**Kick-off: unmanned helicopter for survey and radio relay**

Our field service company surveys power lines and sets up radio relays where there are no roads. We build our own field equipment and need 24 unmanned single-rotor helicopters a year.

**Flight**
- Take-off mass 550 kg, with 120 kg of payload in a pod under the mast.
- Hover clear of the ground at full mass, at sea level and 15 °C.
- Three hours on station with full payload.
- If the engine stops, the aircraft must still come down under control.

**Camera**
- It carries our standard stabilised turret: 260 mm ball, 12.6 kg, 28 V and 90 W, held by four M6 screws on a 90 mm square.
- The camera must see the horizon ahead and the ground straight below, and stand at least 300 mm off the ground.

**Ground and transport**
- The turning rotors must stay within a length of 8.5 m.
- With the main blades off, the aircraft must fit a trailer space 7.2 m long, 1.8 m wide and 2.6 m high.
- No part of the tail rotor may come lower than 0.7 m above level ground.
- A level landing at 2.5 times the weight must leave no permanent bend.
- The crew warms up the engine while the main rotor stands still.
- They must be able to stop the engine from outside without cutting power to the flight controls.
- Electrics run at 28 V, to suit our ground power carts.

**Surroundings**
- It works and is parked outdoors, from −10 to +35 °C.

**Workshop**
We are a metalworking shop that machines, forms sheet and welds frames. We have no composite lay-up, and nobody trained for it. Engines, avionics and other specialist units can be bought.

Please come back with a layout, the loads behind it, and a frank list of what still needs testing.

The designer's answer:

## What 550 kg asks of rotor and engine

Hover lift is 550 × 9.81 = 5.4 kN. A 6.4 m rotor sweeps 32.2 m², so ideal power is 5,395^1.5 / √(2 × 1.225 × 32.2) = 45 kW. At an assumed 65% efficiency that is 69 kW. I allow 5 kW for the tail and 2 kW for losses: 76 kW.

I choose a bought turbocharged flat-four with a built-in reduction. It gives 340 Nm at 2,387 rpm (85 kW) at its peak and 310 Nm (77.5 kW) continuously.

| Rotor | Result |
|---|---|
| 5.6 m | Needs about 85 kW in the hover; no continuous margin |
| **6.4 m** | 76 kW; 7.69 m over both turning rotors |
| 7.2 m | Saves power, but reaches 3.6 m aft, past the front of the upper fin at 3.29 m; a blade at its flap stop would hit the fin |

## Getting power up to the mast

The engine weighs about 74 kg, so it sits low, under the mast. Its output axis is 485 mm below the gearbox input.

| Option | Verdict |
|---|---|
| Engine in line with the gearbox | Raises the heaviest unit half a metre and needs a separate clutch |
| Belt does all the reduction | A 218 mm pulley would need an 854 mm partner; the frame is 425 mm wide inside |
| **Equal pulleys, then one bevel pair** | A slack belt is the clutch; 12 to 47 teeth give 609 rpm at the mast |

A five-rib banded belt has to carry 85 / 5 = 17 kW a rib at full power; its life at that load is to be tested. An idler tightens its slack run. Three sprag freewheels in the upper pulley are rated at 3 × 175 = 525 Nm against 340 Nm, if they share it evenly, and let the rotors run on after an engine failure. The engine's torque peaks have yet to be added.

The engine stands on rubber, so an aluminium strut holds it away from the gearbox against the 4.5 kN belt load. The belt runs 145 mm aft of the strut, which raises the strut's load to about 6 kN. A 15.9 mm rod, 287 mm between its ball centres, buckles at about π² × 70,000 × 3,117 / 287² = 26 kN.

## A hub for two heavy metal blades

Three articulated blades would need nine hinges, plus lag dampers. Two blades on one teeter hinge need three.

Without lay-up, each blade is a 190 mm chord aluminium extrusion. About 13.7 kg, centred 1.6 m out, pulls 13.7 × 1.6 × 63.8² = 89 kN. Lift of 2.7 kN a blade against that pull gives a cone angle near 1.7°, so the hub is built with 1.5°. The hinge is 45 mm above the blade axes, about level with the coned blades' centre of mass (1,600 × tan 1.5° = 42 mm).

- **Pitch bearings:** four angular-contact bearings a blade, in tandem, take the pull; their life under small swings has to be worked out.
- **Blade bolts:** two M12 in double shear see 89,000 / (4 × 84.3) = 264 MPa, taking thread area throughout.
- **Root bond:** the steel root bar is glued in over 378 mm. Mean shear is 89,000 / (120.7 × 378) = 2.0 MPa. No bolt backs up this bond.

## Tail: a long shaft and a 34 kN blade

Hover torque of 1,080 Nm over 3.86 m asks for 280 N of tail thrust. The tail shaft runs level from the gearbox input, which puts the tail rotor's axis at 1,480 mm.

The shaft is a 25.4 mm tube on three hangers. The longest span, 972 mm, has its first bending speed near 4,260 rpm, or 1.8 times running speed. Two hangers would leave spans of 1.13 m and about 3,170 rpm.

At 3,183 rpm each tail blade pulls about 34 kN (1.4 kg × 0.216 m × 333²). An M20 × 1.5 stud sees 34,000 / 272 = 125 MPa. The roller thrust bearing has a 134 kN static rating.

At full pitch I allow 1.1 kN of thrust. Over 2.89 m this gives 3.2 kNm at the boom root, or 3.1 kN on each of four M10 screws 511 mm apart.

## What the controls must push

| Axis | Needs | Gives |
|---|---|---|
| Three swashplate servos | Assumed 1 kN a pitch link: 667 N each when both push alike, 1.44 kN on one when they oppose | 30 Nm / 40 mm = 750 N rated, 1.5 kN peak |
| Tail pitch, per blade | Bearing friction 0.004 × 34 kN × 20.5 mm = 2.8 Nm, plus about 2 Nm left over from the counterweights | 15 Nm / 25 mm × 55/50 / 2 × 35 mm = 11.5 Nm |
| Belt idler | Under 1.4 kN, twice the slack-side tension | 1.5 kN self-locking actuator, about 1.8 kN at the idler |

## Frame, fuel and feet

A welded truss of 25.4 mm square tube joins gearbox, engine, skids, boom and nose. The pod's skins stay removable; the boom's are screwed and bonded, with aluminium strips glued along the seams. Glass tape laid in epoxy would be lay-up, which the shop can't do. Rivets must back up the glue; they are still to be sized, for seams that the strips leave open at the fins and the blade aerial. Two 72-litre tanks sit 769 mm ahead of and behind the mast, so even use keeps the balance. Stainless firewalls separate them from the engine.

The payload pod hangs from four M10 lugs on the lower longerons, 300 mm ahead of and behind the mast, above 40 mm openings in the cowls. One central hanger a side could bring a longeron to 360 MPa at 2.5 g, above its 355 MPa yield; four lugs cut that to about 170 MPa.

With the weight under the mast, a front leg carries 1.47 kN. Over 578 mm to the clamp, the 44.45 × 2.5 mm cross tube sees 850,000 / 3,272 = 260 MPa, or 650 MPa at 2.5 g. That calls for alloy steel with a yield of 750 MPa.

## Making 24 a year

| Family | Material | Process and what it asks |
|---|---|---|
| Truss | S355 | Sawn and mitred tube, TIG welded in a jig |
| Six pod and boom skins | 6061-T4, 0.91 mm | Pressed as left and right halves, split on the centre line |
| Boom seam strips | 6061-T4, 0.61 mm | Cut, and bent to follow the skins |
| Frames, trays, shelf | Mostly 5052-H32 | Laser cut; bent tabs follow the skin |
| Gear cases | 6061-T6 | Turned and milled from solid; round spigots locate covers |
| Gears | 16MnCr5 | Cut and case-hardened |
| Mast, spindles, tail hub | 42CrMo4 | Turned and milled; bearing seats ground |
| Grips, hub plates, swashplate | 7075-T6 | Turned and milled |
| Blades | 6063-T6 | Extruded at constant section; root taper routed |
| Swept tips | ASA | Printed, bonded over an aluminium plate |
| Tanks | HDPE | Rotomoulded, with 45 mm corners |

## Wiring, assembly and service

A generator and a floating battery feed a 28 V board with twelve fused outlets. The outside stop button cuts ignition and fuel pumps; the servos stay live. With the engine stopped, 20 Ah at 23 A lasts about 50 minutes. Power runs mostly on the left, signals on the right. Tail cables pass through holes in the boom frames, clear of the shaft.

Order: truss and skids, engine, bench-built gearbox, belt, tanks, swashplate, boom and tail, nose, skins, main rotor. Two bolts release each main blade. The tail shaft passes through the belt loop, so a belt change means taking off the boom.

## Check against the brief

| Target | Verdict |
|---|---|
| 550 kg with 120 kg payload | Mass to be weighed; an estimated 340 kg empty leaves 90 kg for fuel. Pod mount met: four M10 lugs above openings in the belly |
| Hover at 15 °C | To be tested; 76 of 77.5 kW continuous, but the downwash's push on the pod isn't counted, may use up that margin and must be calculated first |
| Three hours | To be tested; 76 kW at an assumed 0.29 kg/kWh burns 22 kg/h, so 90 kg gives 4 h; three hours take 66 kg, so the way out and back, a reserve and the changes named here must share 24 kg, or 14 kg for a hover at 35 °C; I need your distance to the station |
| Descent without engine | Freewheel and battery provided; to be tested |
| Camera view and height | Met: horizon ahead, straight down, 384 mm off the ground; four M6 on a 90 mm square, and 3.2 A from a 5 A outlet |
| Turning length 8.5 m | Met, 7.69 m |
| Trailer space | Met: about 6.45 × 1.61 × 2.30 m |
| Tail rotor height | Met, about 855 mm |
| 2.5 g landing | Cross tubes calculate at 650 of 750 MPa; whole gear to be drop tested |
| Warm-up with rotor still | Missed; there is no rotor brake and a slack belt may drag; a brake on the gearbox input must keep the blades still beside the crew, and be released by radio once they stand clear; its torque, place and power supply have to be worked out |
| Outside stop, controls live | Met by the circuit: a relay cuts ignition and pumps, not the servos. But the tailpipe ends about 0.25 m from the button and the refuelling coupling and blows past both, so it must be rerouted |
| 28 V ground power | Met for the main bus, through a 40 A socket; missed by the starter, which keeps its own 12.8 V battery, charged from that bus; it must become a 28 V starter unless you agree to this one |
| Outdoors, −10 to +35 °C | To be tested, above all radiator margin in a long hover; the lithium batteries mustn't be charged below 0 °C, so they need heaters; at 35 °C hover power slightly exceeds the continuous rating; 10 kg less fuel brings it to 74 × √(308/288) × (540/550)^1.5 + 2 = 76 kW and leaves 3.6 h, but the assumed 65% and the engine's rating in that heat must still be checked |

Weak spots, all still open:

- **Pod power:** all twelve outlets are taken; a thirteenth must be added, sized for the load you name.
- **Main blade bond:** it needs pull and fatigue tests. If it fails, a blade flies off, so bolts through profile and bar must hold the 89 kN alone; what their holes cost the profile has to be worked out.
- **Tail blade bond:** also glue alone, at a mean shear of up to 34,000 / (69.9 × 108) = 4.5 MPa; it needs the same tests and bolts.
- **Main bevel teeth:** about 13.5 kN on a 34 mm face; their strength and life must be calculated before release.
- **Main spindle fillet:** an estimated 715 MPa at 1.7 g, against a yield of 750 MPa, limits manoeuvres until tested. A break throws the blade, so the spindle must be thickened for fatigue, with larger bearings and grips; their sizes have to be worked out.
- **Boom clearance:** a drooping blade at its flap stop leaves about 0.1 m between its axis and the boom. Its bending in gusts and hard landings must be calculated; if it can touch, the flap stop or mast must change.
- **Vibration:** the blades' in-plane frequency may meet a mode of the mast and frame; a shaker test and a tied-down run must settle it.
- **Servos:** opposed link loads use almost all their peak force. A stall loses control: fit servos rated for 1.44 kN × 40 mm = 58 Nm, which will weigh more and whose room under the fairing has to be worked out, and larger fuses, since 4 A × 58/30 = 7.7 A is too much for the present 7.5 A. The assumed 1 kN a pitch link must still be measured.
- **Rear view:** the belly hides anything less than about 12° below the horizon; is that enough for you?

What I do next: work out and draw what is still missed: rivets for the boom's seam strips, the rotor brake, bolts through all the blades' roots, thicker main spindles with their bearings and grips, stronger swashplate servos with their fuses, battery heaters, a pod outlet, a rerouted tailpipe and, unless you agree to the 12.8 V one, a 28 V starter. The model that follows has none of these yet, and it isn't released until it has them all.

design.py (build123d, millimetres) builds the pieces and their assembly, and ends with product, the parts list, where each made piece names the folder of its shop programs. Its other words: bodies: what moves as one, the first standing still; joins: how the copies of a body hold; joints: a tree, each at 0 in the pose drawn; stops: copies that meet at the end of a range; loops: pins that close a linkage; couples: gears, screws, belts and cables; cables: drawn only; order: each copy with the way it comes from, and how far; show: about six seconds of the product at work; yearly: how many are made in a year; spec: the ratings, loads, sizes and flows of such a product; drives: what moves each axis; tools: tool points with their payload; balances: it walks, flies, swims or balances; tolerances: datums, sizes and fits that matter, by piece. Part 1 of 6:

FILE: design.py
"""Unmanned single-rotor helicopter of the 550 kg class. X forward, Y left, Z up, from the ground under the mast."""

import math
from bisect import bisect
from contextlib import contextmanager
from functools import cache

from build123d import *


# ---------------------------------------------------------------- main sizes
# Loads at 550 kg and full power: lift 5.4 kN, mast 1330 N m, pull of a main blade 89 kN and of a tail blade 34 kN, tail thrust 300 N (1100 at full pitch), belt 4.5 kN.
ROTOR_R, ROTOR_TURN, BLADE_PITCH = 3200, -16, 7
PRECONE = 1.5  # at rest the blades droop by about as much; they are drawn straight
TEETER_Z, UNDERSLING, TEETER = 2248, 45, 10
SWASH_Z = 2015
DRIVE_Z = 1480  # input shaft, tail shaft and tail rotor axis
ENGINE_X, ENGINE_Z = -222, 995  # face and axis of the engine's flange
TAIL_X, TAIL_OUT, TAIL_R, TAIL_TURN, TAIL_PITCH = -3860, 225, 620, 25, 5
LEG_X, TRACK, CROSS_Z = (-575, 480), 1560, 500
LID_Z, LID_HOLE = 1850, 270

X, Y, Z = Vector(1, 0, 0), Vector(0, 1, 0), Vector(0, 0, 1)
PITCH = {3: 0.5, 4: 0.7, 5: 0.8, 6: 1, 8: 1.25, 10: 1.5, 12: 1.75, 16: 2}
CLEAR = {3: 3.4, 4: 4.5, 5: 5.5, 6: 6.6, 8: 9, 10: 11, 12: 13}
FITTED = {m: m + 0.1 for m in PITCH}  # holes for bolts in shear
SPOT_FACE = {5: 10, 6: 12, 8: 17}
LEAD_IN = 0.5
RING_LEAD_IN = (2, 20, 2, 0.3)  # of a bore that an O-ring enters, to ISO 3601-2: length, angle, radius into the bore and into the face

AL, AL_HARD, AL_SHEET, AL_SKIN, AL_PROFILE = (f"aluminium {grade}" for grade in ("6061-T6", "7075-T6", "5052-H32", "6061-T4", "6063-T6"))
TUBE_STEEL = "structural steel S355"
ALLOY = "alloy steel 42CrMo4"  # bought quenched and tempered, to a yield of 750 MPa
GEAR_STEEL, STAINLESS, BRONZE = "case-hardening steel 16MnCr5", "stainless steel 304", "phosphor bronze"
GREY, WHITE, CREAM, BLACK, OLIVE = "#b4c0cc paint", "#e6e8ea paint", "#cfc9b4 paint", "#1c1c1e paint", "#8d8c80 paint"
DARK, GOLD = "dark grey paint", "#a89468 paint"

PIECES = {}


def made(name, material, finish="aluminium", **more):
    """Lists a piece that the shop makes."""
    PIECES[name] = {"folder": name.lower().replace(" ", "_"), "material": material, "finish": finish, **more}
    return cache


def bought(name, sold_as, grams=None, finish="steel", material=None, **more):
    """Lists a piece that is bought."""
    PIECES[name] = {"bought": sold_as, "finish": finish, **({"grams": grams} if grams else {}), **({"material": material} if material else {}), **more}
    return cache


# ---------------------------------------------------------------- places and features
def at(x=0, y=0, z=0, up=Z, along=None):
    """A place whose own Z points along up."""
    up = Vector(up).normalized()
    along = Vector(along) if along is not None else X if abs(up.X) < 0.9 else Y
    return Plane((x, y, z), along - up * along.dot(up), up).location


def point(place, x=0, y=0, z=0):
    return (place * Pos(x, y, z)).position


def way(place, direction=Z):
    return point(place, *direction) - place.position


def circle_of(count, across, z=0, start=0, up=Z):
    """Places on a bolt circle."""
    return [Rot(0, 0, start + 360 * k / count) * at(across / 2, 0, z, up) for k in range(count)]


def corners(long, wide, z=0, up=Z):
    return [at(sx * long / 2, sy * wide / 2, z, up) for sx in (-1, 1) for sy in (-1, 1)]


def drilled(d, depth, places, lead_in=0):
    """Holes that start at the places and run against their Z."""
    with Locations(*places):
        Cylinder(d / 2, depth, align=(Align.CENTER, Align.CENTER, Align.MAX), mode=Mode.SUBTRACT)
        if lead_in:
            Cone(d / 2, d / 2 + lead_in, lead_in, align=(Align.CENTER, Align.CENTER, Align.MAX), mode=Mode.SUBTRACT)


def tapped(m, depth, places):
    """Blind threads, with the tap drill two pitches deeper."""
    drilled(m, depth, places)
    drilled(round(m - PITCH[m] + 0.01, 1), depth + 2 * PITCH[m], places)


def threads(m, depth, places, male=False, pitch=None):
    return [{"male": male, "d": m, "pitch": pitch or PITCH[m], "from": point(p), "to": point(p, z=-depth)} for p in places]


def boss(d, high, places, mode=Mode.ADD):
    with Locations(*places):
        Cylinder(d / 2, high, align=(Align.CENTER, Align.CENTER, Align.MIN), mode=mode)


def block(xs, ys, zs, r=0, about=Axis.Z, mode=Mode.ADD):
    """A box between the limits given, its edges along one axis rounded."""
    box = Solid.make_box(xs[1] - xs[0], ys[1] - ys[0], zs[1] - zs[0], Plane((xs[0], ys[0], zs[0])))
    add(box.fillet(r, box.edges().filter_by(about)) if r else box, mode=mode)


def outline(points, plane=Plane.XY, r=0):
    """A sketch through (u, v) or (u, v, corner radius)."""
    turn = sum(a[0] * b[1] - a[1] * b[0] for a, b in zip(points, [*points[1:], points[0]]))
    with BuildSketch(plane) as sketch:
        Polygon(*[tuple(p[:2]) for p in (points if turn > 0 else points[::-1])], align=None)
        for p in points:
            if radius := p[2] if len(p) > 2 else r:
                fillet(sketch.vertices().sort_by_distance((p[0], p[1], 0))[0], radius)
    return sketch.sketch


def turned(start, outside, inside=(), edge=LEAD_IN):
    """Half section of a round piece from z = start. Each step is (diameter, up to z), or (diameter, up to z, diameter there) for a cone. Square outer corners get a lead-in."""
    def side(steps):
        points, z = [], start
        for d, to, *end in steps:
            points += [(d / 2, z), ((end[0] if end else d) / 2, to)]
            z = to
        return points

    ring = side(outside) + side(inside or [(0, outside[-1][1])])[::-1]
    ring = [Vector(p) for p, before in zip(ring, ring[-1:] + ring) if p != before]
    points = []
    for a, b, c in zip(ring[-1:] + ring, ring, ring[1:] + ring[:1]):
        u, v = (b - a).normalized(), (c - b).normalized()
        broken = edge and b.X > 0 and u.cross(v).Z > 0.999 and min((b - a).length, (c - b).length) > 1.9 * edge
        points += [b - u * edge, b + v * edge] if broken else [b]
    return outline([(p.X, p.Y) for p in points], Plane.XZ)


def sealed_bore(d, deep):
    """Half section of a bore from z = 0 down, with a rounded lead-in for an O-ring."""
    long, angle, blend, rim = RING_LEAD_IN
    mouth = d / 2 + long * math.tan(math.radians(angle))
    return outline([(0, -deep), (d / 2, -deep), (d / 2, -long, blend), (mouth, 0, rim), (mouth + 1, 0), (mouth + 1, 1), (0, 1)], Plane.XZ)


def lever(*eyes):
    """A sketch of eyes (x, y, diameter), each joined to the next by tangents."""
    with BuildSketch() as sketch:
        for (x0, y0, d0), (x1, y1, d1) in zip(eyes, eyes[1:]):
            heading, spread = math.atan2(y1 - y0, x1 - x0), math.acos((d0 - d1) / 2 / math.hypot(x1 - x0, y1 - y0))
            rim = [(x0, y0, d0, -1), (x1, y1, d1, -1), (x1, y1, d1, 1), (x0, y0, d0, 1)]
            Polygon(*[(x + d / 2 * math.cos(heading + s * spread), y + d / 2 * math.sin(heading + s * spread)) for x, y, d, s in rim], align=None)
        for x, y, d in eyes:
            with Locations((x, y)):
                Circle(d / 2)
    return sketch.sketch


def flange(root, wide, t, long, angle=90, r=None):
    """Bends a flange on to a sheet. root: middle of the edge, on the face that ends up outside; its X points off the sheet, its Z the way of the bend."""
    r, a = r or t * 1.5, math.radians(angle)
    arc = lambda radius, turn: (radius * math.sin(turn), r + t - radius * math.cos(turn))
    tip = lambda radius: (arc(radius, a)[0] + long * math.cos(a), arc(radius, a)[1] + long * math.sin(a))
    with BuildSketch(Plane(root * Plane.XZ.location)) as side:
        with BuildLine():
            ThreePointArc(arc(r + t, 0), arc(r + t, a / 2), arc(r + t, a))
            Polyline(arc(r + t, a), tip(r + t), tip(r), arc(r, a))
            ThreePointArc(arc(r, a), arc(r, a / 2), arc(r, 0))
            Line(arc(r, 0), arc(r + t, 0))
        make_face()
    extrude(side.sketch, wide / 2, both=True)


# ---------------------------------------------------------------- the skin
SKIN, SEAM = 0.91, 0.6
# All cut edges of skins, lid, grille and ribs are deburred and broken 0.2 to 0.3 before painting.
EDGE_BREAK = 0.2
POD = [  # x, half width, belly, spine, fullness above and below, height of the widest line
    (-3800, 47, 1432, 1533, 2.1, 2.1, 1482),
    (-3500, 63, 1396, 1540, 2.2, 2.2, 1467),
    (-3200, 78, 1350, 1538, 2.3, 2.3, 1444),
    (-2400, 108, 1238, 1524, 2.3, 2.4, 1382),
    (-1950, 136, 1158, 1520, 2.3, 2.4, 1335),
    (-1550, 188, 1020, 1526, 2.2, 2.4, 1262),
    (-1200, 266, 780, 1574, 2.2, 2.5, 1170),
    (-900, 340, 546, 1634, 2.3, 2.7, 1078),
    (-590, 396, 414, 1686, 2.4, 3.1, 990),
    (-200, 436, 390, 1700, 2.4, 3.3, 930),
    (200, 446, 386, 1690, 2.4, 3.3, 910),
    (480, 434, 386, 1650, 2.4, 3.2, 895),
    (750, 400, 402, 1556, 2.3, 2.9, 880),
    (1000, 346, 442, 1422, 2.3, 2.6, 860),
    (1250, 272, 502, 1264, 2.2, 2.3, 830),
    (1450, 182, 590, 1086, 2.1, 2.1, 810),
    (1540, 118, 664, 968, 2, 2, 805),
    (1585, 66, 728, 890, 2, 2, 805),
    (1604, 26, 777, 833, 2, 2, 805),
]
FAIRING = [  # z, front, back, half width
    (1500, 750, -740, 300),
    (1700, 645, -650, 262),
    (1900, 540, -560, 230),
]
BLEND = 45  # between pod and mast fairing
BOOM_END, BOOM_SEAM, NOSE_SEAM, NOSE_END, NOSE_Z = -3760, -1000, 1000, 1601, 805
CHEEK_LIP = [(NOSE_SEAM, 730), (1165, 660), (1030, 510), (NOSE_SEAM, 440)]  # seen from the side
# Brow and cheek inlets: x where it starts, x where it is full, angle round the section, half of its angle, height
HOODS = ((700, 1000, 90, 30, 16), (560, 960, -46, 20, 26))
RAMPS = ((1300, 1000, 90, 42, -30), (1330, 1100, -50, 21, -24))
SADDLE = [(-1545, 1560), (-1535, 1502), (-1150, 1532), (-1135, 1620)]  # air outlet in the spine, seen from the side
EXHAUST_PORT, SERVICE_PORT = (138, 705), (-26, 596)
TURRET_X, TURRET_Z, TURRET_D = 1358, 514, 260
PROBE_Y, PROBE_Z = -128, 786


def row(x):
    """The pod's row at x, on curves that pass through the given rows and never overshoot them."""
    k = min(max(bisect([r[0] for r in POD], x) - 1, 0), len(POD) - 2)
    rate = lambda i: [(v - u) / (POD[i + 1][0] - POD[i][0]) for u, v in zip(POD[i], POD[i + 1])]
    slope = lambda i: [2 * p * q / (p + q) if p * q > 0 else 0 for p, q in zip(rate(max(i - 1, 0)), rate(min(i, len(POD) - 2)))]
    h = POD[k + 1][0] - POD[k][0]
    t = (x - POD[k][0]) / h
    return [(1 + 2 * t) * (1 - t) ** 2 * a + t * (1 - t) ** 2 * h * p + t * t * (3 - 2 * t) * b + t * t * (t - 1) * h * q
            for a, b, p, q in zip(POD[k], POD[k + 1], slope(k), slope(k + 1))]


def spot(x, angle, swells=()):
    """A point of the outer skin; the angle is 0 on the right flank and 90 on the spine."""
    _, half, belly, spine, above, below, mid = row(x)
    c, s = math.cos(math.radians(angle)), math.sin(math.radians(angle))
    n, high = (above, spine - mid) if s > 0 else (below, mid - belly)
    ray = Vector(0, -half * c, high * s) * (abs(c) ** n + abs(s) ** n) ** (-1 / n)
    ease = lambda t: math.sin(math.pi / 2 * min(max(t, 0), 1)) ** 2
    rise = sum(h * ease((x - x0) / (x1 - x0)) * ease(1.25 - 1.25 * abs(math.degrees(math.asin(s)) - a) / spread) for x0, x1, a, spread, h in swells)
    return Vector(x, 0, mid) + ray * (1 + rise / ray.length)


def hull(stations, wall=0, swells=(), step=10):
    """The right half of the pod, and a little more, as one solid; with wall, the room inside the skin."""
    sections, angles = [], range(-90 - 2 * step, 91 + 2 * step, step)
    for x in stations:
        points = []
        for a in angles:
            normal = (spot(x + 1, a, swells) - spot(x - 1, a, swells)).cross(spot(x, a + 0.5, swells) - spot(x, a - 0.5, swells)).normalized()
            across = Vector(0, normal.Y, normal.Z)
            points.append(spot(x, a, swells) - across * (wall / across.length**2))
        back = [Vector(x, 300 + 5 * wall, p.Z) for p in (points[-1], points[0])]
        sections.append(Wire([Edge.make_spline(points, parameters=list(range(len(points)))),
                *Wire.make_polygon([points[-1], *back, points[0]], close=False).edges()]))
    return Solid.make_loft(sections)


def plan(front, back, half, z=0):
    """Outline of the mast fairing: round in front, fuller and blunt behind."""
    shares = [(1, 0), (0.93, 0.36), (0.72, 0.7), (0.4, 0.93), (0, 1), (-0.4, 0.91), (-0.75, 0.73), (-0.95, 0.45), (-1, 0)]
    left = [Vector(u * (front if u > 0 else -back), v * half, z) for u, v in shares]
    ring = left[4:] + [Vector(p.X, -p.Y, z) for p in left[-2:0:-1]] + left[:4]
    return Wire([Edge.make_spline(ring, periodic=True, parameters=[0, 5, 9.5, 12.5, 15, 17.5, 20.5, 25, 30, 35, 39, 42, 44, 46, 49, 53, 58])])


@cache
def boom_body(wall=0):
    return hull(range(-4000, -599, 100), wall)


@cache
def nose_body(wall=0):
    return hull([960, 1020, 1080, 1140, 1200, 1260, 1320, 1378, 1432, 1482, 1526, 1562, 1588, 1603], wall, RAMPS, 6)


@cache
def pod_body(wall=0):
    return hull(range(-1300, 1201, 125), wall, HOODS, 6)


@cache
def cowl_body(wall=0):
    fairing = Solid.make_loft([plan(front - 1.1 * wall, back + 1.1 * wall, half - wall, z) for z, front, back, half in FAIRING])
    with BuildPart() as body:
        add(pod_body(wall))
        add(fairing)
        block((-1040, 1190), (-600, 30), (300, LID_Z + 30), mode=Mode.INTERSECT)
        fillet([e for e in body.edges() if 1520 < e.center().Z < 1720 and e.center().Y < -100 and abs(e.center().X) < 800], BLEND + wall)
    return body.part


def half_skin(body, side_view):
    """The right half of a skin, trimmed to its outline."""
    with BuildPart() as skin:
        add(body())
        extrude(outline(side_view, Plane.XZ.offset(SEAM / 2)), 600, mode=Mode.INTERSECT)
        add(body(SKIN), mode=Mode.SUBTRACT)
    return skin.part


# ---------------------------------------------------------------- the order of assembly
PLACES, BODIES, JOINS, ORDER = {}, {"airframe": []}, [], [[]]


def note(name, place, body=None):
    PLACES.setdefault(name, []).append(place)
    copy = f"{name}-{len(PLACES[name])}"
    BODIES.setdefault(body or "airframe", []).append(copy)
    return copy


def step(copies, come=None, travel=None, **how):
    ORDER[-1].append({"put": list(copies), **({"from": Vector(come).normalized()} if come is not None else {}),
            **({"travel": travel} if travel else {}), **how})


def join(kind, copy, *others):
    JOINS.extend([copy, other, kind] for other in others)
    return copy


def put(name, place, come=None, travel=None, body=None, **how):
    """Places one copy as the next step."""
    copy = note(name, place, body)
    step([copy], come, travel, **how)
    return copy


def put_each(name, places, travel, body=None):
    """Places copies that each come along their own Z; those that come the same way share a step."""
    copies, ways = [], {}
    for place in places:
        copies.append(note(name, place, body))
        ways.setdefault(tuple(round(v, 6) + 0 for v in way(place)), []).append(copies[-1])
    for come, together in ways.items():
        step(together, come, travel)
    return copies


@contextmanager
def group(name, come=None, travel=None, **how):
    """What is put inside is built on the bench, and then comes as one."""
    ORDER.append([])
    yield
    steps = ORDER.pop()
    ORDER[-1].append({"group": name, "steps": steps})
    step([f"@{name}"], come, travel, **how)


# ---------------------------------------------------------------- standard parts
CAP_HEAD = {3: (5.5, 2.5), 4: (7, 3), 5: (8.5, 4), 6: (10, 5), 8: (13, 6), 10: (16, 8), 12: (18, 10)}  # ISO 4762, class 12.9: head, key
# flats, hexagon, with insert, thin nut
NUT = {5: (8, 4.7, 6.2, 2.7), 6: (10, 5.2, 7, 3.2), 8: (13, 6.8, 9.2, 4), 10: (16, 8.4, 11.4, 5), 12: (18, 10.8, 14.4, 6), 16: (24, 14.8, 19.6, 8),
        20: (30, 18, 20, 10)}
SHOULDER_SCREWS = {8: (6, 11, 13, 5.5, 4), 20: (16, 22, 30, 14, 10)}  # ISO 7379, class 12.9: thread, its length, head, its height, key
FLANGED_BUSHES = {8: (10, 15, 1, 9.5), 20: (23, 30, 1.5, 16.5)}  # ISO 3547: outside, flange, its thickness, length
SHIM_RINGS = {8: (14, 1.5), 20: (28, 1.5)}  # DIN 988: outside, thickness
SHAFT_FIT, BORE_FIT = 0.01, 0.02  # interference of bearing seats, k5 and M7
SLIDING_FIT = 0.02  # play of a standing outer ring that is pushed in by hand, G6
BEARINGS = {  # bore, outside, width, grams, kind
    "32012": (60, 95, 23, 590, "taper roller"),
    "33207": (35, 72, 28, 530, "taper roller"),
    "32007": (35, 62, 18, 230, "taper roller"),
    "61910": (50, 72, 12, 140, "sealed ball"),
    "61819": (95, 120, 13, 300, "sealed four-point ball"),
    "7206": (30, 62, 16, 200, "angular-contact ball"),
    "NA4906": (30, 47, 17, 100, "sealed needle roller"),
    "R16": (25.4, 50.8, 12.7, 100, "sealed ball"),
    "61805": (25, 37, 7, 22, "sealed ball"),
    "6303": (17, 47, 14, 115, "ball"),
    "6003": (17, 35, 10, 39, "sealed ball"),
    "6002": (15, 32, 9, 30, "ball"),
}
LOCK_NUTS = {"KMT6": (30, 1.5, 49, 20), "KM7": (35, 1.5, 52, 8), "KM12": (60, 2, 80, 11)}  # thread, pitch, outside, width
STANDARD = {}


def standard(name, maker, sizes, *words, **more):
    bought(name, *words, **more)
    STANDARD[name] = (maker, sizes)
    return name


def hexagon(flats, z=0):
    with BuildSketch(Plane.XY.offset(z)) as sketch:
        RegularPolygon(flats / 2, 6, major_radius=False)
    return sketch.sketch


@cache
def make_cap_screw(m, long):
    with BuildPart() as part:
        revolve(turned(-long, [(m, 0), (CAP_HEAD[m][0], m)], edge=0.1 * min(m, 6)), Axis.Z)
        extrude(hexagon(CAP_HEAD[m][1], m), -0.55 * m, mode=Mode.SUBTRACT)
    return part.part


@cache
def make_shoulder_screw(d, long):
    m, thread, head, high, flats = SHOULDER_SCREWS[d]
    with BuildPart() as part:
        revolve(turned(-long - thread, [(m, -long), (d - 0.04, 0), (head, high)], edge=0.3), Axis.Z)
        extrude(hexagon(flats, high), -0.6 * high, mode=Mode.SUBTRACT)
    return part.part


@cache
def make_flanged_bush(bore):
    outside, rim, thick, long = FLANGED_BUSHES[bore]
    with BuildPart() as part:
        revolve(turned(-thick, [(rim, 0), (outside, long - thick)], [(bore, long - thick)], 0.3), Axis.Z)
    return part.part


@cache
def make_round_head_screw(d, long, head, high, tip):
    with BuildPart() as part:
        revolve(turned(-long, [(tip, d - tip - long, d), (d, 0), (head, 0.15 * high), (head, 0.6 * high, 0.8 * head),
                (0.8 * head, high, 0.42 * head)], edge=0), Axis.Z)
        extrude(hexagon(0.6 * d, high), -0.6 * high, mode=Mode.SUBTRACT)
    return part.part


@cache
def make_nut(m, thin=False):
    flats, high, with_insert, low = NUT[m]
    with BuildPart() as part:
        extrude(hexagon(flats), low if thin else high)
        if not thin:
            boss(0.9 * flats, with_insert, [at()])
        drilled(m, with_insert, [at(z=with_insert)])
    return part.part


@cache
def make_ring(bore, outside, wide):
    with BuildPart() as part:
        revolve(turned(0, [(outside, wide)], [(bore, wide)], edge=0), Axis.Z)
    return part.part


@cache
def make_circlip(bore, outside, thick):
    with BuildPart() as part:
        add(make_ring(bore, outside, thick))
        block((0, outside), (-bore / 10, bore / 10), (0, thick), mode=Mode.SUBTRACT)
    return part.part


@cache
def make_o_ring(bore, cord):
    with BuildPart() as part:
        Torus((bore + cord) / 2, cord / 2)
    return part.part


@cache
def make_dowel(d, long):
    with BuildPart() as part:
        revolve(turned(0, [(d, long)]), Axis.Z)
    return part.part


@cache
def make_key(wide, high, long):
    with BuildPart() as part:
        with BuildSketch():
            SlotOverall(long, wide)
        extrude(amount=high)
    return part.part


@cache
def make_lock_nut(size):
    thread, _, outside, wide = LOCK_NUTS[size]
    with BuildPart() as part:
        revolve(turned(0, [(outside - 7, 2, outside), (outside, wide)], [(thread, wide)], edge=0), Axis.Z)
        with PolarLocations(outside / 2, 4):
            Box(4, 5, 3 * wide, mode=Mode.SUBTRACT)
    return part.part


@cache
def make_bearing_ring(size, outer):
    bore, outside, wide = BEARINGS[size][:3]
    land, race = (bore + (outside - bore) * share + 0.1 * outer for share in (0.45, 0.7))
    track = [(land, 0.2 * wide), (land, 0.35 * wide, race), (race, 0.65 * wide), (race, 0.8 * wide, land), (land, wide)]
    with BuildPart() as part:
        revolve(turned(0, [(outside, wide)], track, 0) if outer else turned(0, track, [(bore, wide)], 0), Axis.Z)
    return part.part


@bought("Clinch nut", "CLINCH M5")
def make_clinch_nut():
    with BuildPart() as part:
        revolve(turned(-0.9, [(CLINCH_HOLE, 0), (8.7, 2)], [(5, 2)], edge=0), Axis.Z)
    return part.part


CLINCH_HOLE, SKIN_SCREW_PILOT, SKIN_SCREW_HOLE = 6.4, 3.3, 4.6
PANEL_SCREW = standard("Panel screw, thread lock", make_round_head_screw, (5, 10, 9.5, 2.75, 4.5), "ISO7380 M5x10", finish=GREY)
SKIN_SCREW = standard("Skin screw", make_round_head_screw, (4.2, 9.5, 8, 3.5, 0.8), "TAPPING 4.2x9.5", finish=GREY)


def screws(m, long, places, body=None, sunk=0, lock="thread lock"):
    """Cap screws whose heads bear at the places."""
    return put_each(standard(f"Screw M{m}x{long}, {lock}", make_cap_screw, (m, long), f"ISO4762 M{m}x{long}"), places, long + sunk + 2, body)


def nuts(m, places, body=None, travel=20):
    return put_each(standard(f"Locking nut M{m}", make_nut, (m,), f"ISO7040 M{m}"), places, travel, body)


def bolts(m, long, grip, places, body=None):
    """Screws through a grip, with locking nuts."""
    screws(m, long, places, body)
    nuts(m, [p * at(z=-grip, up=-Z) for p in places], body, long - grip + 2)


def dowel(d, long, middle, *pressed_in, body=None):
    name = standard(f"Dowel {d}x{long}", make_dowel, (d, long), f"ISO2338 {d}x{long}")
    return join("press", put(name, middle * Pos(0, 0, -long / 2), way(middle), long + 5, body), *pressed_in)


def flanged_bush(name, bore):
    outside, _, _, long = FLANGED_BUSHES[bore]
    return standard(name, make_flanged_bush, (bore,), f"PTFE-lined wrapped flanged bush {bore} x {outside} x {long}", finish="brass", material=BRONZE)


def teeter_bolt(d, long, middle, body):
    """A hardened, ground hinge pin. Its nut tightens on the shoulder, so that the hinge stays free."""
    (m, thread, *_), (outside, thick), head = SHOULDER_SCREWS[d], SHIM_RINGS[d], middle * at(z=long / 2)
    ring = standard(f"Shim washer {d}", make_ring, (d, outside, thick), f"shim washer DIN 988 {d} x {outside} x {thick}", material="steel C45")
    screw = standard(f"Shoulder screw {d}x{long}", make_shoulder_screw, (d, long), f"hardened shoulder screw ISO 7379 {d} x {long}, M{m}, class 12.9",
            material=ALLOY, threads=threads(m, thread, [at(z=-long)], True))
    with group(screw.lower(), way(head), long + thread + 2):
        put(screw, head, body=body)
        put(ring, head * at(up=-Z), -way(head), long + thread + 2, body)
    put_each(ring, [head * at(z=thick - long, up=-Z)], thread + 4, body)
    nuts(m, [head * at(z=-long, up=-Z)], body, thread + 2)


def key(wide, high, long, floor, shaft, body, held="press"):
    name = standard(f"Key {wide}x{long}", make_key, (wide, high, long), f"parallel key DIN 6885 A {wide} x {high} x {long}", material="steel C45")
    return join(held, put(name, floor, way(floor), high + 5, body), shaft)


def lock_nut(size, place, body, travel):
    thread, pitch, _, wide = LOCK_NUTS[size]
    name = standard(f"Lock nut {size}", make_lock_nut, (size,), f"self-locking shaft nut {size} M{thread}x{pitch}", material="steel C45",
            threads=threads(thread, wide, [at(z=wide)], pitch=pitch))
    return put(name, place, way(place), travel, body)


def seal(bore, outside, wide, place, housing, travel, body=None):
    name = standard(f"Lip seal {bore}", make_ring, (bore, outside, wide), f"radial shaft seal DIN 3760 {bore} x {outside} x {wide}",
            finish="black rubber", material="rubber FKM")
    return join("press", put(name, place, way(place), travel, body), housing)


def circlip(size, inside, outside, thick, place, body, din=471):
    name = standard(f"Circlip {size}", make_circlip, (inside, outside, thick), f"retaining clip DIN {din} {size} x {thick}",
            material="spring steel", flexible=True)
    return put(name, place, way(place), 50, body)


def o_ring(bore, cord, place):
    return put(standard(f"O-ring {bore}", make_o_ring, (bore, cord), f"ORING {bore}x{cord}", finish="black rubber", material="rubber FKM"),
            place, way(place), 20)


def bearing(size, place, travel, inner_body, outer_body=None):
    """Both rings of a bearing that stands on the place and comes along its Z."""
    bore, outside, wide, grams, kind = BEARINGS[size]
    sold_as = f"{kind} bearing {size}, {bore} x {outside} x {wide}"
    rings = [note(standard(f"Bearing {size} {ring} ring", make_bearing_ring, (size, ring == "outer"), sold_as, grams / 2,
            material="bearing steel 100Cr6"), place, body) for ring, body in (("inner", inner_body), ("outer", outer_body))]
    step(rings, way(place), travel)
    return rings


def seat(rings, shaft, housing, on_shaft="press"):
    join(on_shaft, rings[0], shaft)
    join("press", rings[1], housing)


# Rod ends, M8 and M5 with long necks for 20 and 25 degrees of tilt: ball, neck, width over the necks, head, its width, thread from and to
ROD_ENDS = {10: (19, 12, 14, 28, 10.5, 20, 48), 8: (16, 10, 18, 24, 8, 16, 42), 5: (11, 6.6, 12, 16, 5, 10, 26)}
BALL_HALF = {m: sizes[2] / 2 for m, sizes in ROD_ENDS.items()}
ROD_D, TAIL_LINK_D, TAIL_ROD_D, POST_D = 12.7, 7.938, 11.112, 15.875
ROD_GAP = {10: 28, 8: 26, 5: 16}  # from the ball's centre to the end of its rod


@cache
def make_rod_end(m):
    ball, _, _, head, wide, start, end = ROD_ENDS[m]
    with BuildPart() as part:
        Cylinder(head / 2, wide, rotation=(0, 90, 0))
        boss(m - 1, start, [at()])
        boss(m, end - start, [at(z=start)])
        Sphere(ball / 2 + 0.02, rotation=(0, 90, 0), mode=Mode.SUBTRACT)
    return part.part


@cache
def make_rod_end_ball(m):
    ball, neck, long = ROD_ENDS[m][:3]
    with BuildPart() as part:
        Sphere(ball / 2)
        Cylinder(neck / 2, long)
        Cylinder(ball, long, mode=Mode.INTERSECT)
        Cylinder(m / 2 + 0.02, long, mode=Mode.SUBTRACT)
    return part.part


def rod_length(m, ends):
    return (ends[1].position - ends[0].position).length - 2 * ROD_GAP[m]


def push_rod(m, d, long):
    with BuildPart() as part:
        revolve(turned(0, [(d, long)], edge=0), Axis.Z)
        if long < 7 * m:
            drilled(m, long, [at(z=long)])
        else:
            tapped(m, 2.5 * m, [at(z=long), at(up=-Z)])
    return part.part


def rod_end(m, ball, toward, body, ball_body):
    """Screws a rod end with its lock nut into a rod. ball: the place of its centre, with Z out along its screw."""
    start, end = ROD_ENDS[m][5:]
    sold_as, along = f"rod end M{m}" + ", high misalignment" * (m < 10), (toward - ball.position).normalized()
    eye = at(*ball.position, along, way(ball))
    shell = standard(f"Rod end M{m}", make_rod_end, (m,), sold_as, material=STAINLESS, threads=threads(m, end - start, [at(z=end)], male=True))
    core = standard(f"Rod end ball M{m}", make_rod_end_ball, (m,), sold_as, material="bearing steel 100Cr6")
    with group(f"{shell.lower()} no. {len(PLACES.get(shell, [])) + 1}", -along, end):
        step([note(shell, eye, body), note(core, ball, ball_body)])
        put(standard(f"Thin nut M{m}", make_nut, (m, True), f"ISO4035 M{m}"), eye * Pos(0, 0, ROD_GAP[m] - NUT[m][3]), along, end, body)


JOINTS, LOOPS = [], []


def joint(name, kind, on, place, limits=None, moves=None, **more):
    JOINTS.append({"name": name, "type": kind, "on": on, "moves": moves or name, "at": place.position, "axis": way(place),
            **({"range": limits} if limits else {}), **more})


def loop(between, place, **more):
    LOOPS.append({"between": between, "at": place.position, "axis": way(place), **more})


def fit_rod(name, body, m, ends, bodies, come, screws_long, travel=30):
    """A rod with a rod end screwed to each of two places."""
    a, b = (end.position for end in ends)
    axis = at(*a, b - a, way(ends[0]))
    with group(body or name.lower(), come, travel):
        put(name, axis * Pos(0, 0, ROD_GAP[m]), body=body)
        rod_end(m, ends[0], b, body, bodies[0])
        rod_end(m, ends[1], a, body, bodies[1])
    for end, on, long in zip(ends, bodies, screws_long):
        screws(m, long, [end * Pos(0, 0, BALL_HALF[m])], on)


def link(name, body, m, ends, bodies, come, screws_long, travel=30):
    """A push rod between two bodies."""
    fit_rod(name, body, m, ends, bodies, come, screws_long, travel)
    joint(body, "ball", bodies[0], ends[0], {"tilt": [-20, 20], "lean": [-20, 20], "turn": [-60, 60]})
    loop([body, bodies[1]], ends[1], type="ball")


# ---------------------------------------------------------------- welded truss
TUBE, TUBE_WALL, BRACE, BRACE_WALL = 25.4, 1.5, 19.05, 1.2
HALF_TUBE, BEAM_WALL, STRUT_WALL = TUBE / 2, 3, 2
SIDE, STERN, BOW = 225, -975, 975
LOW, MIDDLE, HIGH = 550, 780, DRIVE_Z - 54 - 1 - HALF_TUBE
FRONT_HIGH = LOW + HIGH - MIDDLE
INNER = SIDE - HALF_TUBE
LUG, HEAVY_LUG = (22, 12, 6.35, 6), (28, 18, 9.53, 10)  # width, root to hole, thickness, thread
FEET = (200, 300)  # of the main gearbox
BEAM_X = FEET[0] / 2 + HEAVY_LUG[1] + HALF_TUBE
BELT_STRUT_SEATS = [at(HEAVY_LUG[2] / 2 - BEAM_X, 0, z, X) for z in (ENGINE_Z + 100, HIGH - HALF_TUBE - HEAVY_LUG[1])]
BEARER_Y, BEARER_DEEP, MOUNT_X = 110, 38.1, (-70, 290)
MOUNTS = [at(x, s * (BEARER_Y + HALF_TUBE + HEAVY_LUG[1]), MIDDLE + HALF_TUBE) for x in MOUNT_X for s in (-1, 1)]
BOOM_BOLTS = [at(STERN, s * (SIDE + HALF_TUBE + HEAVY_LUG[1]), z, -X) for z in (870, 1310) for s in (-1, 1)]
BOW_SCREWS = [at(BOW, s * (SIDE + HALF_TUBE + LUG[1]), z, X) for z in (660, 900, 1130) for s in (-1, 1)]
BROW_SCREWS = [at(BOW, y, FRONT_HIGH - HALF_TUBE - LUG[1], X) for y in (-60, 60)]
STRUT_ENDS = (Vector(440, 0, LOW + HALF_TUBE + HEAVY_LUG[1]), Vector(165, 0, HIGH - HALF_TUBE - HEAVY_LUG[1]))
STRUT_Y = SIDE - 2
POD_LUGS, POD_OPENING = [at(x, s * (SIDE + HALF_TUBE + HEAVY_LUG[1]), LOW - HALF_TUBE, -Z) for x in (-300, 300) for s in (-1, 1)], 40
TANK_X = round((STERN + TUBE + LEG_X[0] - HALF_TUBE) / -2)  # the two tanks balance about the mast
STRAP, TANK_RUNG = 1.5, 85  # each tray lies on its straps, over two cross members
TRAYS, TRAY_SCREWS = (at(TANK_X, 0, LOW + HALF_TUBE + STRAP), at(-TANK_X, 0, MIDDLE + HALF_TUBE + STRAP)), corners(290, 2 * (INNER - LUG[1]))
FIREWALLS = (at(LEG_X[0] - HALF_TUBE, 0, 980, -X, Z), at(LEG_X[1] + HALF_TUBE, 0, 980, X, Z))
FIREWALL_SCREWS = corners(700, 2 * (INNER - LUG[1]))
FORMER_SCREWS = [at(SIDE + HALF_TUBE + LUG[1], z) for z in (680, 1000, 1300)]
PUMP_PLATE, OIL_PLATE = at(545, 0, LOW + HALF_TUBE), at(-420, 0, LOW + HALF_TUBE)
FLOOR_SCREWS = corners(50, 2 * (INNER - LUG[1]))
FUEL_VENT = at(LEG_X[0] - HALF_TUBE - LUG[1], 60, LOW + HALF_TUBE)  # over the rear leg's slot in the belly
CLUTCH_X, CLUTCH_PLATE = -370, 12.7
CLUTCH = at(CLUTCH_X, up=X)  # its X is the product's Y, its Y the product's Z
ARM_PIVOT, ACTUATOR_EYE = Vector(-165, 1365), Vector(188, 1318)
ARM_WAY, TO_IDLER, TO_EYE = (-Y).rotate(Axis.Z, 37.5), 145, 179  # engaged: the idler has taken up 27 of the belt's length
IDLER, ARM_EYE = (ARM_PIVOT + ARM_WAY * reach for reach in (TO_IDLER, TO_EYE))


def square_tube(long, wall=TUBE_WALL, wide=TUBE, deep=TUBE):
    with BuildPart() as part:
        block((-deep / 2, deep / 2), (-wide / 2, wide / 2), (0, long), wall + 0.5)
        block((wall - deep / 2, deep / 2 - wall), (wall - wide / 2, wide / 2 - wall), (0, long), 0.5, mode=Mode.SUBTRACT)
    return part.part


def brace(run, gap):
    """A round tube, mitred to lie between two faces that are gap apart."""
    long, slant = math.hypot(run, gap), Vector(run, 0, gap)
    with BuildPart() as part:
        revolve(turned(-30, [(BRACE, long + 30)], [(BRACE - 2 * BRACE_WALL, long + 30)], 0), Axis.Z)
        split(bisect_by=Plane((0, 0, 0), z_dir=slant), keep=Keep.TOP)
        split(bisect_by=Plane((0, 0, long), z_dir=slant), keep=Keep.BOTTOM)
    return part.part


SIDE_RUN, BAY_RUN, PLAN_RUN = 385, 315, 275  # how far each kind of brace runs along the truss


@made("Lower longeron", TUBE_STEEL, DARK)
def make_lower_longeron():
    return square_tube(BOW - LEG_X[0] + HALF_TUBE)


@made("Upper longeron", TUBE_STEEL, DARK)
def make_upper_longeron():
    return square_tube(LEG_X[1] + HALF_TUBE - STERN)


@made("Front longeron", TUBE_STEEL, DARK)
def make_front_longeron():
    return square_tube(BOW - LEG_X[1] - HALF_TUBE)


@made("Rear longeron", TUBE_STEEL, DARK)
def make_rear_longeron():
    return square_tube(LEG_X[0] - HALF_TUBE - STERN)


@made("Tall post", TUBE_STEEL, DARK)
def make_tall_post():
    return square_tube(HIGH - LOW - TUBE)


@made("Short post", TUBE_STEEL, DARK)
def make_short_post():
    return square_tube(HIGH - MIDDLE - TUBE)


@made("Cross member", TUBE_STEEL, DARK)
def make_cross_member():
    return square_tube(2 * INNER)


@made("Gearbox beam", TUBE_STEEL, DARK)
def make_gearbox_beam():
    return square_tube(2 * INNER, BEAM_WALL)


@made("Engine bearer", TUBE_STEEL, DARK)
def make_engine_bearer():
    return square_tube(LEG_X[1] - LEG_X[0] - TUBE, STRUT_WALL, deep=BEARER_DEEP)


@made("Side brace", TUBE_STEEL, DARK)
def make_side_brace():
    return brace(SIDE_RUN, HIGH - LOW - TUBE)


@made("Bay brace", TUBE_STEEL, DARK)
def make_bay_brace():
    return brace(BAY_RUN, HIGH - MIDDLE - TUBE)


@made("Plan brace", TUBE_STEEL, DARK)
def make_plan_brace():
    return brace(PLAN_RUN, 2 * INNER)


def lug(wide, reach, thick, thread):
    with BuildPart() as part:
        extrude(outline([(-reach, -wide / 2), (wide / 2, -wide / 2, wide / 3), (wide / 2, wide / 2, wide / 3), (-reach, wide / 2)]), -thick)
        drilled(thread, thick, [at()])
    return part.part


@made("Lug", TUBE_STEEL, DARK)
def make_lug():
    return lug(*LUG)


@made("Heavy lug", TUBE_STEEL, DARK)
def make_heavy_lug():
    return lug(*HEAVY_LUG)


@made("Boom lug", TUBE_STEEL, DARK)
def make_boom_lug():
    return lug(*HEAVY_LUG[:3], CLEAR[10])


@made("Clutch plate", TUBE_STEEL, DARK)
def make_clutch_plate():
    a, b, top = ARM_PIVOT, ACTUATOR_EYE, HIGH + 6
    with BuildPart() as part:
        extrude(outline([(a.X - 40, top), (a.X - 22, a.Y - 24, 14), (a.X + 20, a.Y - 24, 14), (a.X + 50, top - 26, 15), (b.X - 60, top - 26, 15),
                (b.X - 14, b.Y - 18, 10), (b.X + 18, b.Y - 18, 10), (b.X + 18, top)]), -CLUTCH_PLATE)
        drilled(10, CLUTCH_PLATE, [at(*a), at(*b)])
    return part.part


@made("Lift strut", TUBE_STEEL, DARK)
def make_lift_strut():
    long = (STRUT_ENDS[1] - STRUT_ENDS[0]).length
    with BuildPart() as part:
        add(Pos(HALF_TUBE, 0, -13) * square_tube(long + 26, BEAM_WALL))
        drilled(10.2, TUBE, [at(TUBE, 0, z, X) for z in (0, long)])
        drilled(17, BEAM_WALL + 1, [at(TUBE, 0, z, X) for z in (0, long)])
    return part.part


def weld_truss():
    """TIG welded in a jig, and painted as one."""
    def member(name, start, along, come, *to, across=None):
        return join("weld", put(name, at(*start, along, across), come, 45), *to)

    def weld_lug(name, place, root, to):
        join("weld", put(name, at(*place.position, way(place), -root), -root, 15 if to in lower.values() else 30), to)

    stern, bow, (rear, front) = STERN + HALF_TUBE, BOW - HALF_TUBE, LEG_X
    lower, upper, fore, aft, post, cross = {}, {}, {}, {}, {}, {}
    rungs = [(rear, LOW, lower), (front, LOW, lower), (bow, LOW, lower), (stern, MIDDLE, aft), (bow, FRONT_HIGH, fore),
            (rear, MIDDLE, post.setdefault(rear, {})), (front, MIDDLE, post.setdefault(front, {})),
             *(rung for dx in (-TANK_RUNG, TANK_RUNG) for rung in ((dx + TANK_X, LOW, lower), (dx - TANK_X, MIDDLE, aft))),
             *((x, HIGH, upper) for x in (stern, rear, CLUTCH_X - CLUTCH_PLATE - HALF_TUBE, front))]
    for s in (-1, 1):
        y = s * SIDE
        with group(f"side frame {s:+}", s * Y, 45):
            lower[s] = put("Lower longeron", at(rear - HALF_TUBE, y, LOW, X))
            for x in LEG_X:
                post[x][s] = member("Tall post", (x, y, LOW + HALF_TUBE), Z, Z, lower[s])
            upper[s] = member("Upper longeron", (STERN, y, HIGH), X, Z, post[rear][s], post[front][s])
            fore[s] = member("Front longeron", (front + HALF_TUBE, y, FRONT_HIGH), X, X, post[front][s])
            aft[s] = member("Rear longeron", (STERN, y, MIDDLE), X, -X, post[rear][s])
            post[bow, s] = member("Short post", (bow, y, LOW + HALF_TUBE), Z, Y, lower[s], fore[s])
            post[stern, s] = member("Short post", (stern, y, MIDDLE + HALF_TUBE), Z, Y, aft[s], upper[s])
            member("Side brace", (rear + 32, y, LOW + HALF_TUBE), (SIDE_RUN, 0, HIGH - LOW - TUBE), Y, lower[s], upper[s], across=Z)
            member("Bay brace", (rear - 36, y, MIDDLE + HALF_TUBE), (-BAY_RUN, 0, HIGH - MIDDLE - TUBE), Y, aft[s], upper[s], across=Z)
            member("Bay brace", (bow - 36, y, LOW + HALF_TUBE), (-BAY_RUN, 0, HIGH - MIDDLE - TUBE), Y, lower[s], fore[s], across=Z)
        if s < 0:
            for x, z, rails in rungs:
                cross[x, z] = member("Cross member", (x, -INNER, z), Y, Y, rails[s])
            beams = {k: member("Gearbox beam", (k * BEAM_X, -INNER, HIGH), Y, Y, upper[s]) for k in (-1, 1)}
    for x, z, rails in rungs:
        join("weld", cross[x, z], rails[1])
    join("weld", upper[1], *beams.values())
    bearers = {s: member("Engine bearer", (rear + HALF_TUBE, s * BEARER_Y, MIDDLE + HALF_TUBE - BEARER_DEEP / 2), X, Z, cross[rear, MIDDLE],
            cross[front, MIDDLE], across=Z) for s in (-1, 1)}
    for x, z, rails, s in ((-907, HIGH, upper, 1), (168, HIGH, upper, -1), (-490, LOW, lower, 1), (-185, LOW, lower, -1), (120, LOW, lower, 1)):
        member("Plan brace", (x, -s * INNER, z), (PLAN_RUN, 2 * s * INNER, 0), Z, *rails.values(), across=s * Y)
    join("weld", put("Clutch plate", CLUTCH, X, 20), cross[CLUTCH_X - CLUTCH_PLATE - HALF_TUBE, HIGH])
    sign = lambda v: 1 if v > 0 else -1
    for place in corners(*FEET, HIGH + HALF_TUBE + 1):
        weld_lug("Heavy lug", place, X * (k := sign(place.position.X)), beams[k])
    weld_lug("Heavy lug", BELT_STRUT_SEATS[1], Z, beams[-1])
    for places, root, to in ((MUFFLER_SCREWS, X, cross[front, LOW]), (SERVICE_SCREWS, Y, lower[-1]), (BROW_SCREWS, Z, cross[bow, FRONT_HIGH]),
            ([FUEL_VENT], X, cross[rear, LOW])):
        for place in places:
            weld_lug("Lug", place, root, to)
    for x in LEG_X:
        for s in (-1, 1):
            join("weld", put("Clamp saddle", at(x, s * CLAMP_Y, CROSS_Z, -Y), -Z, 20), cross[x, LOW])
    for s in (-1, 1):
        here = lambda places: [p for p in places if sign(p.position.Y) == s]
        for end, root, rail in zip(STRUT_ENDS, (-Z, Z), (lower, upper)):
            weld_lug("Heavy lug", at(end.X, s * STRUT_Y, end.Z, s * Y), root, rail[s])
        formers = [[at(wall.position.X, s * p.position.X, p.position.Y, way(wall)) for p in FORMER_SCREWS] for wall in FIREWALLS]
        for name, places, root, to in (
                ("Heavy lug", MOUNTS, -s, bearers[s]), ("Boom lug", BOOM_BOLTS, -s, post[stern, s]), ("Lug", BOW_SCREWS, -s, post[bow, s]),
                ("Heavy lug", POD_LUGS, -s, lower[s]), ("Lug", formers[0], -s, post[rear][s]), ("Lug", formers[1], -s, post[front][s]),
                *(("Lug", [wall * p for p in FIREWALL_SCREWS], s, post[x][s]) for wall, x in zip(FIREWALLS, LEG_X)),
                *(("Lug", [tray * p for p in TRAY_SCREWS], s, rail[s]) for tray, rail in zip(TRAYS, (lower, aft))),
                ("Lug", [plate * p for plate in (PUMP_PLATE, OIL_PLATE) for p in FLOOR_SCREWS], s, lower[s])):
            for place in here(places):
                weld_lug(name, place, root * Y, to)


# ---------------------------------------------------------------- landing gear
SKID_D, SKID_WALL, SKID_BEND = 38.1, 3, 420
SKID_PATH = [(-878, 82), (-715, SKID_D / 2), (755, SKID_D / 2), (992, 170)]  # x, z
LEG_D, LEG_WALL, LEG_BEND = 44.45, 2.5, 180
LEG_PATH = [(300, CROSS_Z), (610, 258), (TRACK / 2, SKID_D / 2)]  # y, z
LEG_WAY = (Vector(0, *LEG_PATH[1]) - Vector(0, *LEG_PATH[2])).normalized()
LEG_FOOT, TEE_HIGH, TEE_BOLT = 36, 112, 78  # along the leg, from the skid's axis
CLAMP_Y, CLAMP_BOLT, CLAMP_WIDE, CLAMP_HIGH = 190, 32, 24, 30
WHEEL_LUG_X = -510


def bent_tube(points, d, wall, bend):
    with BuildPart() as part:
        with BuildLine() as path:
            FilletPolyline(*points, radius=bend)
        with BuildSketch(Plane(points[0], z_dir=Vector(points[1]) - Vector(points[0]))):
            Circle(d / 2)
            Circle(d / 2 - wall, mode=Mode.SUBTRACT)
        sweep(path=path.wire())
    return part.part


def cross_tube_path():
    left = [Vector(0, *p) for p in LEG_PATH[:2]] + [Vector(0, *LEG_PATH[2]) + LEG_WAY * LEG_FOOT]
    return [Vector(0, -p.Y, p.Z) for p in left[::-1]] + left


def skid_path():
    return [Vector(x, 0, z) for x, z in SKID_PATH]


def tee_place(x, side):
    return at(x, side * TRACK / 2, SKID_D / 2, (0, side * LEG_WAY.Y, LEG_WAY.Z))


@made("Cross tube", ALLOY, WHITE)
def make_cross_tube():
    with BuildPart() as part:
        add(bent_tube(cross_tube_path(), LEG_D, LEG_WALL, LEG_BEND))
        drilled(8.5, 60, [tee_place(0, side) * at(30, 0, TEE_BOLT, X) for side in (-1, 1)])
    return part.part


@made("Skid", AL, WHITE)
def make_skid():
    return bent_tube(skid_path(), SKID_D, SKID_WALL, SKID_BEND)

@made("Skid plug", AL, WHITE)
def make_skid_plug():
    with BuildPart() as part:
        revolve(turned(-14, [(SKID_D - 2 * SKID_WALL - 0.2, 0), (SKID_D - 0.2, 3), (SKID_D - 0.2, 8, 31), (31, 11, 18)]), Axis.Z)
    return part.part


@made("Skid tee", AL, WHITE)
def make_skid_tee():
    with BuildPart() as part:
        revolve(turned(6, [(68, 40), (68, 58, 60), (60, TEE_HIGH - 10), (60, TEE_HIGH, 51)], [(0, LEG_FOOT), (LEG_D + 0.25, TEE_HIGH)]), Axis.Z)
        drilled(SKID_D, 80, [at(40, up=X)])
        drilled(8.5, 80, [at(40, 0, TEE_BOLT, X)])
        boss(SPOT_FACE[8], 4, circle_of(2, 57, TEE_BOLT, up=X), Mode.SUBTRACT)
    return part.part


@made("Wheel lug", AL, "#3a2422 paint")
def make_wheel_lug():
    with BuildPart() as part:
        extrude(outline([(-16, 6), (16, 6), (16, 58, 12), (-16, 58, 12)]), 22, both=True)
        drilled(SKID_D, 44, [at(z=22)])
        drilled(16, 44, [at(0, 40, 22)])
    return part.part


def clamp_half(side, hole):
    with BuildPart() as part:
        extrude(outline([(42, 0.5), *side, *((-x, *rest) for x, *rest in side[::-1]), (-42, 0.5)]), CLAMP_WIDE / 2, both=True)
        Cylinder(LEG_D / 2, CLAMP_WIDE, mode=Mode.SUBTRACT)
        boss(hole, 50, [at(s * CLAMP_BOLT, up=Y) for s in (-1, 1)], Mode.SUBTRACT)
    return part.part


@made("Clamp saddle", TUBE_STEEL, DARK)
def make_clamp_saddle():
    return clamp_half([(42, 20, 2), (24, 20, 6), (14, LOW - HALF_TUBE - CROSS_Z)], 10)


@made("Clamp cap", AL_HARD)
def make_clamp_cap():
    return clamp_half([(42, CLAMP_HIGH, 2)], CLEAR[10])


def fit_landing_gear():
    for k, x in enumerate(LEG_X):
        tube = put("Cross tube", at(x), -Z, 40)
        join("clamp", tube, *(f"Clamp saddle-{2 * k + n}" for n in (1, 2)), *(put("Clamp cap", at(x, s * CLAMP_Y, CROSS_Z, Y), -Z, 40) for s in (-1, 1)))
        screws(10, 50, [at(x, 0, CROSS_Z - CLAMP_HIGH) * p for p in corners(2 * CLAMP_BOLT, 2 * CLAMP_Y, up=-Z)])
    for side in (-1, 1):
        line, path = at(y=side * TRACK / 2), skid_path()
        with group(f"skid {side:+}", -way(tee_place(0, side)), 90):
            skid = put("Skid", line)
            for tee in put_each("Skid tee", [tee_place(x, side) for x in LEG_X], 30):
                join("weld", tee, skid)
            join("weld", put("Wheel lug", line * at(WHEEL_LUG_X, 0, SKID_D / 2, X), Z, 20), skid)
            for plug in put_each("Skid plug", [line * at(*a, a - b) for a, b in (path[:2], path[:-3:-1])], 20):
                join("glue", plug, skid)
        bolts(8, 70, 57, [tee_place(x, side) * at(-28.5, 0, TEE_BOLT, -X) for x in LEG_X])


# ---------------------------------------------------------------- bevel gears
MAIN_PINION, MAIN_WHEEL = (4.9, 12, 47, 34, 0.35), (4.9, 47, 12, 34, -0.35)
TAIL_WHEEL, TAIL_PINION = (3.75, 16, 12, 10.5, -0.1), (3.75, 12, 16, 10.5, 0.1)
PRESSURE_ANGLE, THINNING, ROOT_R = math.radians(20), 0.04, 2.1  # the teeth are thinned by that share of the module


def cone(gear):
    """Pitch angle, cone distance, and the toe's share of it."""
    module, teeth, mate, face, _ = gear
    distance = module * math.hypot(teeth, mate) / 2
    return math.atan2(teeth, mate), distance, 1 - face / distance


def tips(gear, modules=1):
    """(diameter, z) of the tooth tips, or of another height, at heel and toe; the apex is the origin, and the gear lies below it."""
    angle, distance, toe = cone(gear)
    high = gear[0] * (modules + gear[4])
    d, z = 2 * (distance * math.sin(angle) + high * math.cos(angle)), high * math.sin(angle) - distance * math.cos(angle)
    return (d, z), (d * toe, z * toe)


def dished(gear, bore):
    """The inside of a gear: its bore, and the front cone under its toe."""
    (root_d, root_z), (tip_d, tip_z) = tips(gear, -1.4)[1], tips(gear)[1]
    return [(bore, root_z), (root_d, tip_z, tip_d - 1.2)]


def back_cone(gear):
    """The plane that touches the back cone at the first gap: origin on the axis, X up the tooth, Z toward the apex."""
    angle, distance, _ = cone(gear)
    return Plane((0, 0, -distance / math.cos(angle)), (math.cos(angle), 0, math.sin(angle)), (-math.sin(angle), 0, math.cos(angle)))


def tooth_gap(gear):
    """The involute gap between two teeth at the heel, in the back cone's plane."""
    module, teeth, _, _, shift = gear
    pitch_r = module * teeth / 2 / math.cos(cone(gear)[0])
    base, root, top = pitch_r * math.cos(PRESSURE_ANGLE), pitch_r - module * (1.25 - shift), pitch_r + module * (1.35 + shift)
    involute = lambda a: math.tan(a) - a
    half = module * (math.pi / 2 - 2 * shift * math.tan(PRESSURE_ANGLE) + THINNING) / 2 / pitch_r - involute(PRESSURE_ANGLE)
    turn = lambda r: half + involute(math.acos(min(base / r, 1)))
    flank = [(r * math.cos(turn(r)), r * math.sin(turn(r))) for r in (root + (top - root) * k / 8 for k in range(9))]
    other = [(x, -y) for x, y in flank]
    with BuildSketch() as gap:
        with BuildLine():
            Spline(*flank)
            Line(flank[-1], other[-1])
            Spline(*other[::-1])
            Line(other[0], flank[0])
        make_face()
        fillet(gap.vertices().sort_by(Axis.X)[:2], ROOT_R)
    return gap.face()


def cut_teeth(gear):
    heel = back_cone(gear) * tooth_gap(gear).outer_wire()
    gap = Solid.make_loft([heel.scale(share, about=(0, 0, 0)) for share in (cone(gear)[2] - 0.22, 1.3)], ruled=True)
    with PolarLocations(0, gear[1]):
        add(gap, mode=Mode.SUBTRACT)


# ---------------------------------------------------------------- main gearbox
GEARBOX = at(z=DRIVE_Z)  # the apex of both gears
INPUT = GEARBOX * at(up=-X, along=Z)  # Z runs aft along the input shaft
MAST_D, MAST_BORE, MAST_FOOT = 50, 38.1, -6
CASE_BORE, CASE_FLOOR, CASE_TOP, CASE_WALL, CASE_FACE = 242, -54, 58, 6, 140
FOOT_HIGH = 14
COVER_SCREWS, COVER_TOP = circle_of(8, 256, start=22.5), 165
WHEEL_SCREWS, WHEEL_BACK, WHEEL_WEB, WHEEL_PILOT = circle_of(10, 120), 48, 12, 90
MAST_PINS = [at(0, 0, 8, X), at(0, 0, 24, Y)]
QUILL_BEARINGS, PINION_BEARINGS = (66, 125), (122, 182)
CARTRIDGE_D, CARTRIDGE_SCREWS = 82, circle_of(6, 96, start=30)
TOWER_SCREWS, TOWER_D, TOWER_FLANGE, TOWER_TOP = circle_of(6, 108, start=30), 80, 175, 455
GUIDE_SCREWS = circle_of(4, TOWER_D + 8, TOWER_TOP - 21, 45, X)
STAY_Z = 411
STAY_SCREWS = circle_of(2, TOWER_D + 12, STAY_Z, 90, X)
FREEWHEEL_AT, FREEWHEEL, FREEWHEELS, PINION_KEY_FLOOR = 238, (35, 72, 17), 3, 13.8
HEX_DRIVE, PINION_SHOULDER, PINION_END = 14, 302, 326  # the sliding hexagon at each end of the tail shaft
CASE_PORTS = {"Sight glass": at(CASE_BORE / 2 + 14, 0, -22, X), "Chip detector": at(40, 0, CASE_FLOOR, -Z)}
PICKUPS = [at(0, side * (CASE_BORE / 2 + 14), 31, side * Y) for side in (-1, 1)]
BREATHER = Rot(0, 0, 180) * at(96, 0, CASE_TOP + 10)
GREASE_NIPPLE = at(61, 0, 112, X)  # the mast's bearings lie above the oil
PORT = 12


@made("Main pinion", GEAR_STEEL, "steel", threads=threads(35, 10, [at(z=-299, up=-Z)], True, 1.5))
def make_main_pinion():
    heel, toe = tips(MAIN_PINION)
    with BuildPart() as part:
        revolve(turned(-PINION_SHOULDER, [(30, -299), (35 + SHAFT_FIT, -PINION_BEARINGS[0]), (44, -116), (heel[0], heel[1]),
                (heel[0], toe[1], toe[0])]), Axis.Z)
        extrude(hexagon(HEX_DRIVE - 0.06, -PINION_END), PINION_END - PINION_SHOULDER)
        cut_teeth(MAIN_PINION)
        with BuildSketch(Plane((PINION_KEY_FLOOR, 0, -FREEWHEEL_AT - 25), Z, X)):
            SlotOverall(45, 10)
        extrude(amount=6, mode=Mode.SUBTRACT)
    return part.part


@made("Main bevel wheel", GEAR_STEEL, "steel")
def make_main_bevel_wheel():
    heel, toe = tips(MAIN_WHEEL)
    with BuildPart() as part:
        revolve(turned(-WHEEL_BACK, [(heel[0], heel[1]), (heel[0], toe[1], toe[0])], [(WHEEL_PILOT, WHEEL_WEB - WHEEL_BACK), (toe[0] - 3, toe[1])]), Axis.Z)
        cut_teeth(MAIN_WHEEL)
        drilled(CLEAR[8], WHEEL_BACK, WHEEL_SCREWS)
    return part.part


@made("Wheel hub", ALLOY, "steel", threads=threads(60, 13, [at(z=161)], True, 2))
def make_wheel_hub():
    with BuildPart() as part:
        revolve(turned(MAST_FOOT, [(70, WHEEL_BACK - 8), (WHEEL_PILOT - 0.03, WHEEL_BACK), (140, WHEEL_BACK + 11), (72, QUILL_BEARINGS[0]),
                (60 + SHAFT_FIT, 161)], [(MAST_D, 161)]), Axis.Z)
        drilled(8, 11, [Pos(0, 0, WHEEL_BACK + 11) * p for p in WHEEL_SCREWS])
        drilled(12, 80, [p * Pos(0, 0, 40) for p in MAST_PINS])
    return part.part


@made("Main gear case", AL, "aluminium")
def make_main_gear_case():
    inside = CASE_BORE / 2
    with BuildPart() as part:
        with BuildSketch(Plane.XY.offset(CASE_FLOOR)) as wall:
            Circle(inside + CASE_WALL)
            with Locations(*COVER_SCREWS):
                Circle(10)
            with Locations((20 - CASE_FACE, 0)):
                RectangleRounded(40, 132, 8)
            with PolarLocations(inside, 3, -90, 270):
                Polygon((-8, -35), (14, -13), (14, 13), (-8, 35), align=None)
            fillet([v for v in wall.vertices() if abs(math.hypot(v.X, v.Y) - inside - CASE_WALL) < 0.01], 10)
        extrude(amount=CASE_TOP - CASE_FLOOR)
        x, y = (pitch / 2 + 16 for pitch in FEET)
        foot = [(inside + 14, 60, 4), (x, 60, 10), (x, y, 16), (-x, y, 16), (-x, 66, 10), (-CASE_FACE, 66, 8)]
        extrude(outline([*foot, *((u, -v, r) for u, v, r in foot[::-1])], Plane.XY.offset(CASE_FLOOR)), FOOT_HIGH)
        revolve(at(z=CASE_TOP) * sealed_bore(CASE_BORE, CASE_TOP - CASE_FLOOR - 8), Axis.Z, mode=Mode.SUBTRACT)
        tapped(8, 18, [Pos(0, 0, CASE_TOP) * p for p in COVER_SCREWS])
        drilled(CLEAR[10], FOOT_HIGH, corners(*FEET, CASE_FLOOR + FOOT_HIGH))
        face = at(-CASE_FACE, up=-X, along=Z)
        revolve(face * sealed_bore(CARTRIDGE_D, 30), Axis.X, mode=Mode.SUBTRACT)
        tapped(6, 12, [face * p for p in CARTRIDGE_SCREWS])
        drilled(PORT, 16, [*CASE_PORTS.values(), *PICKUPS])
    return part.part
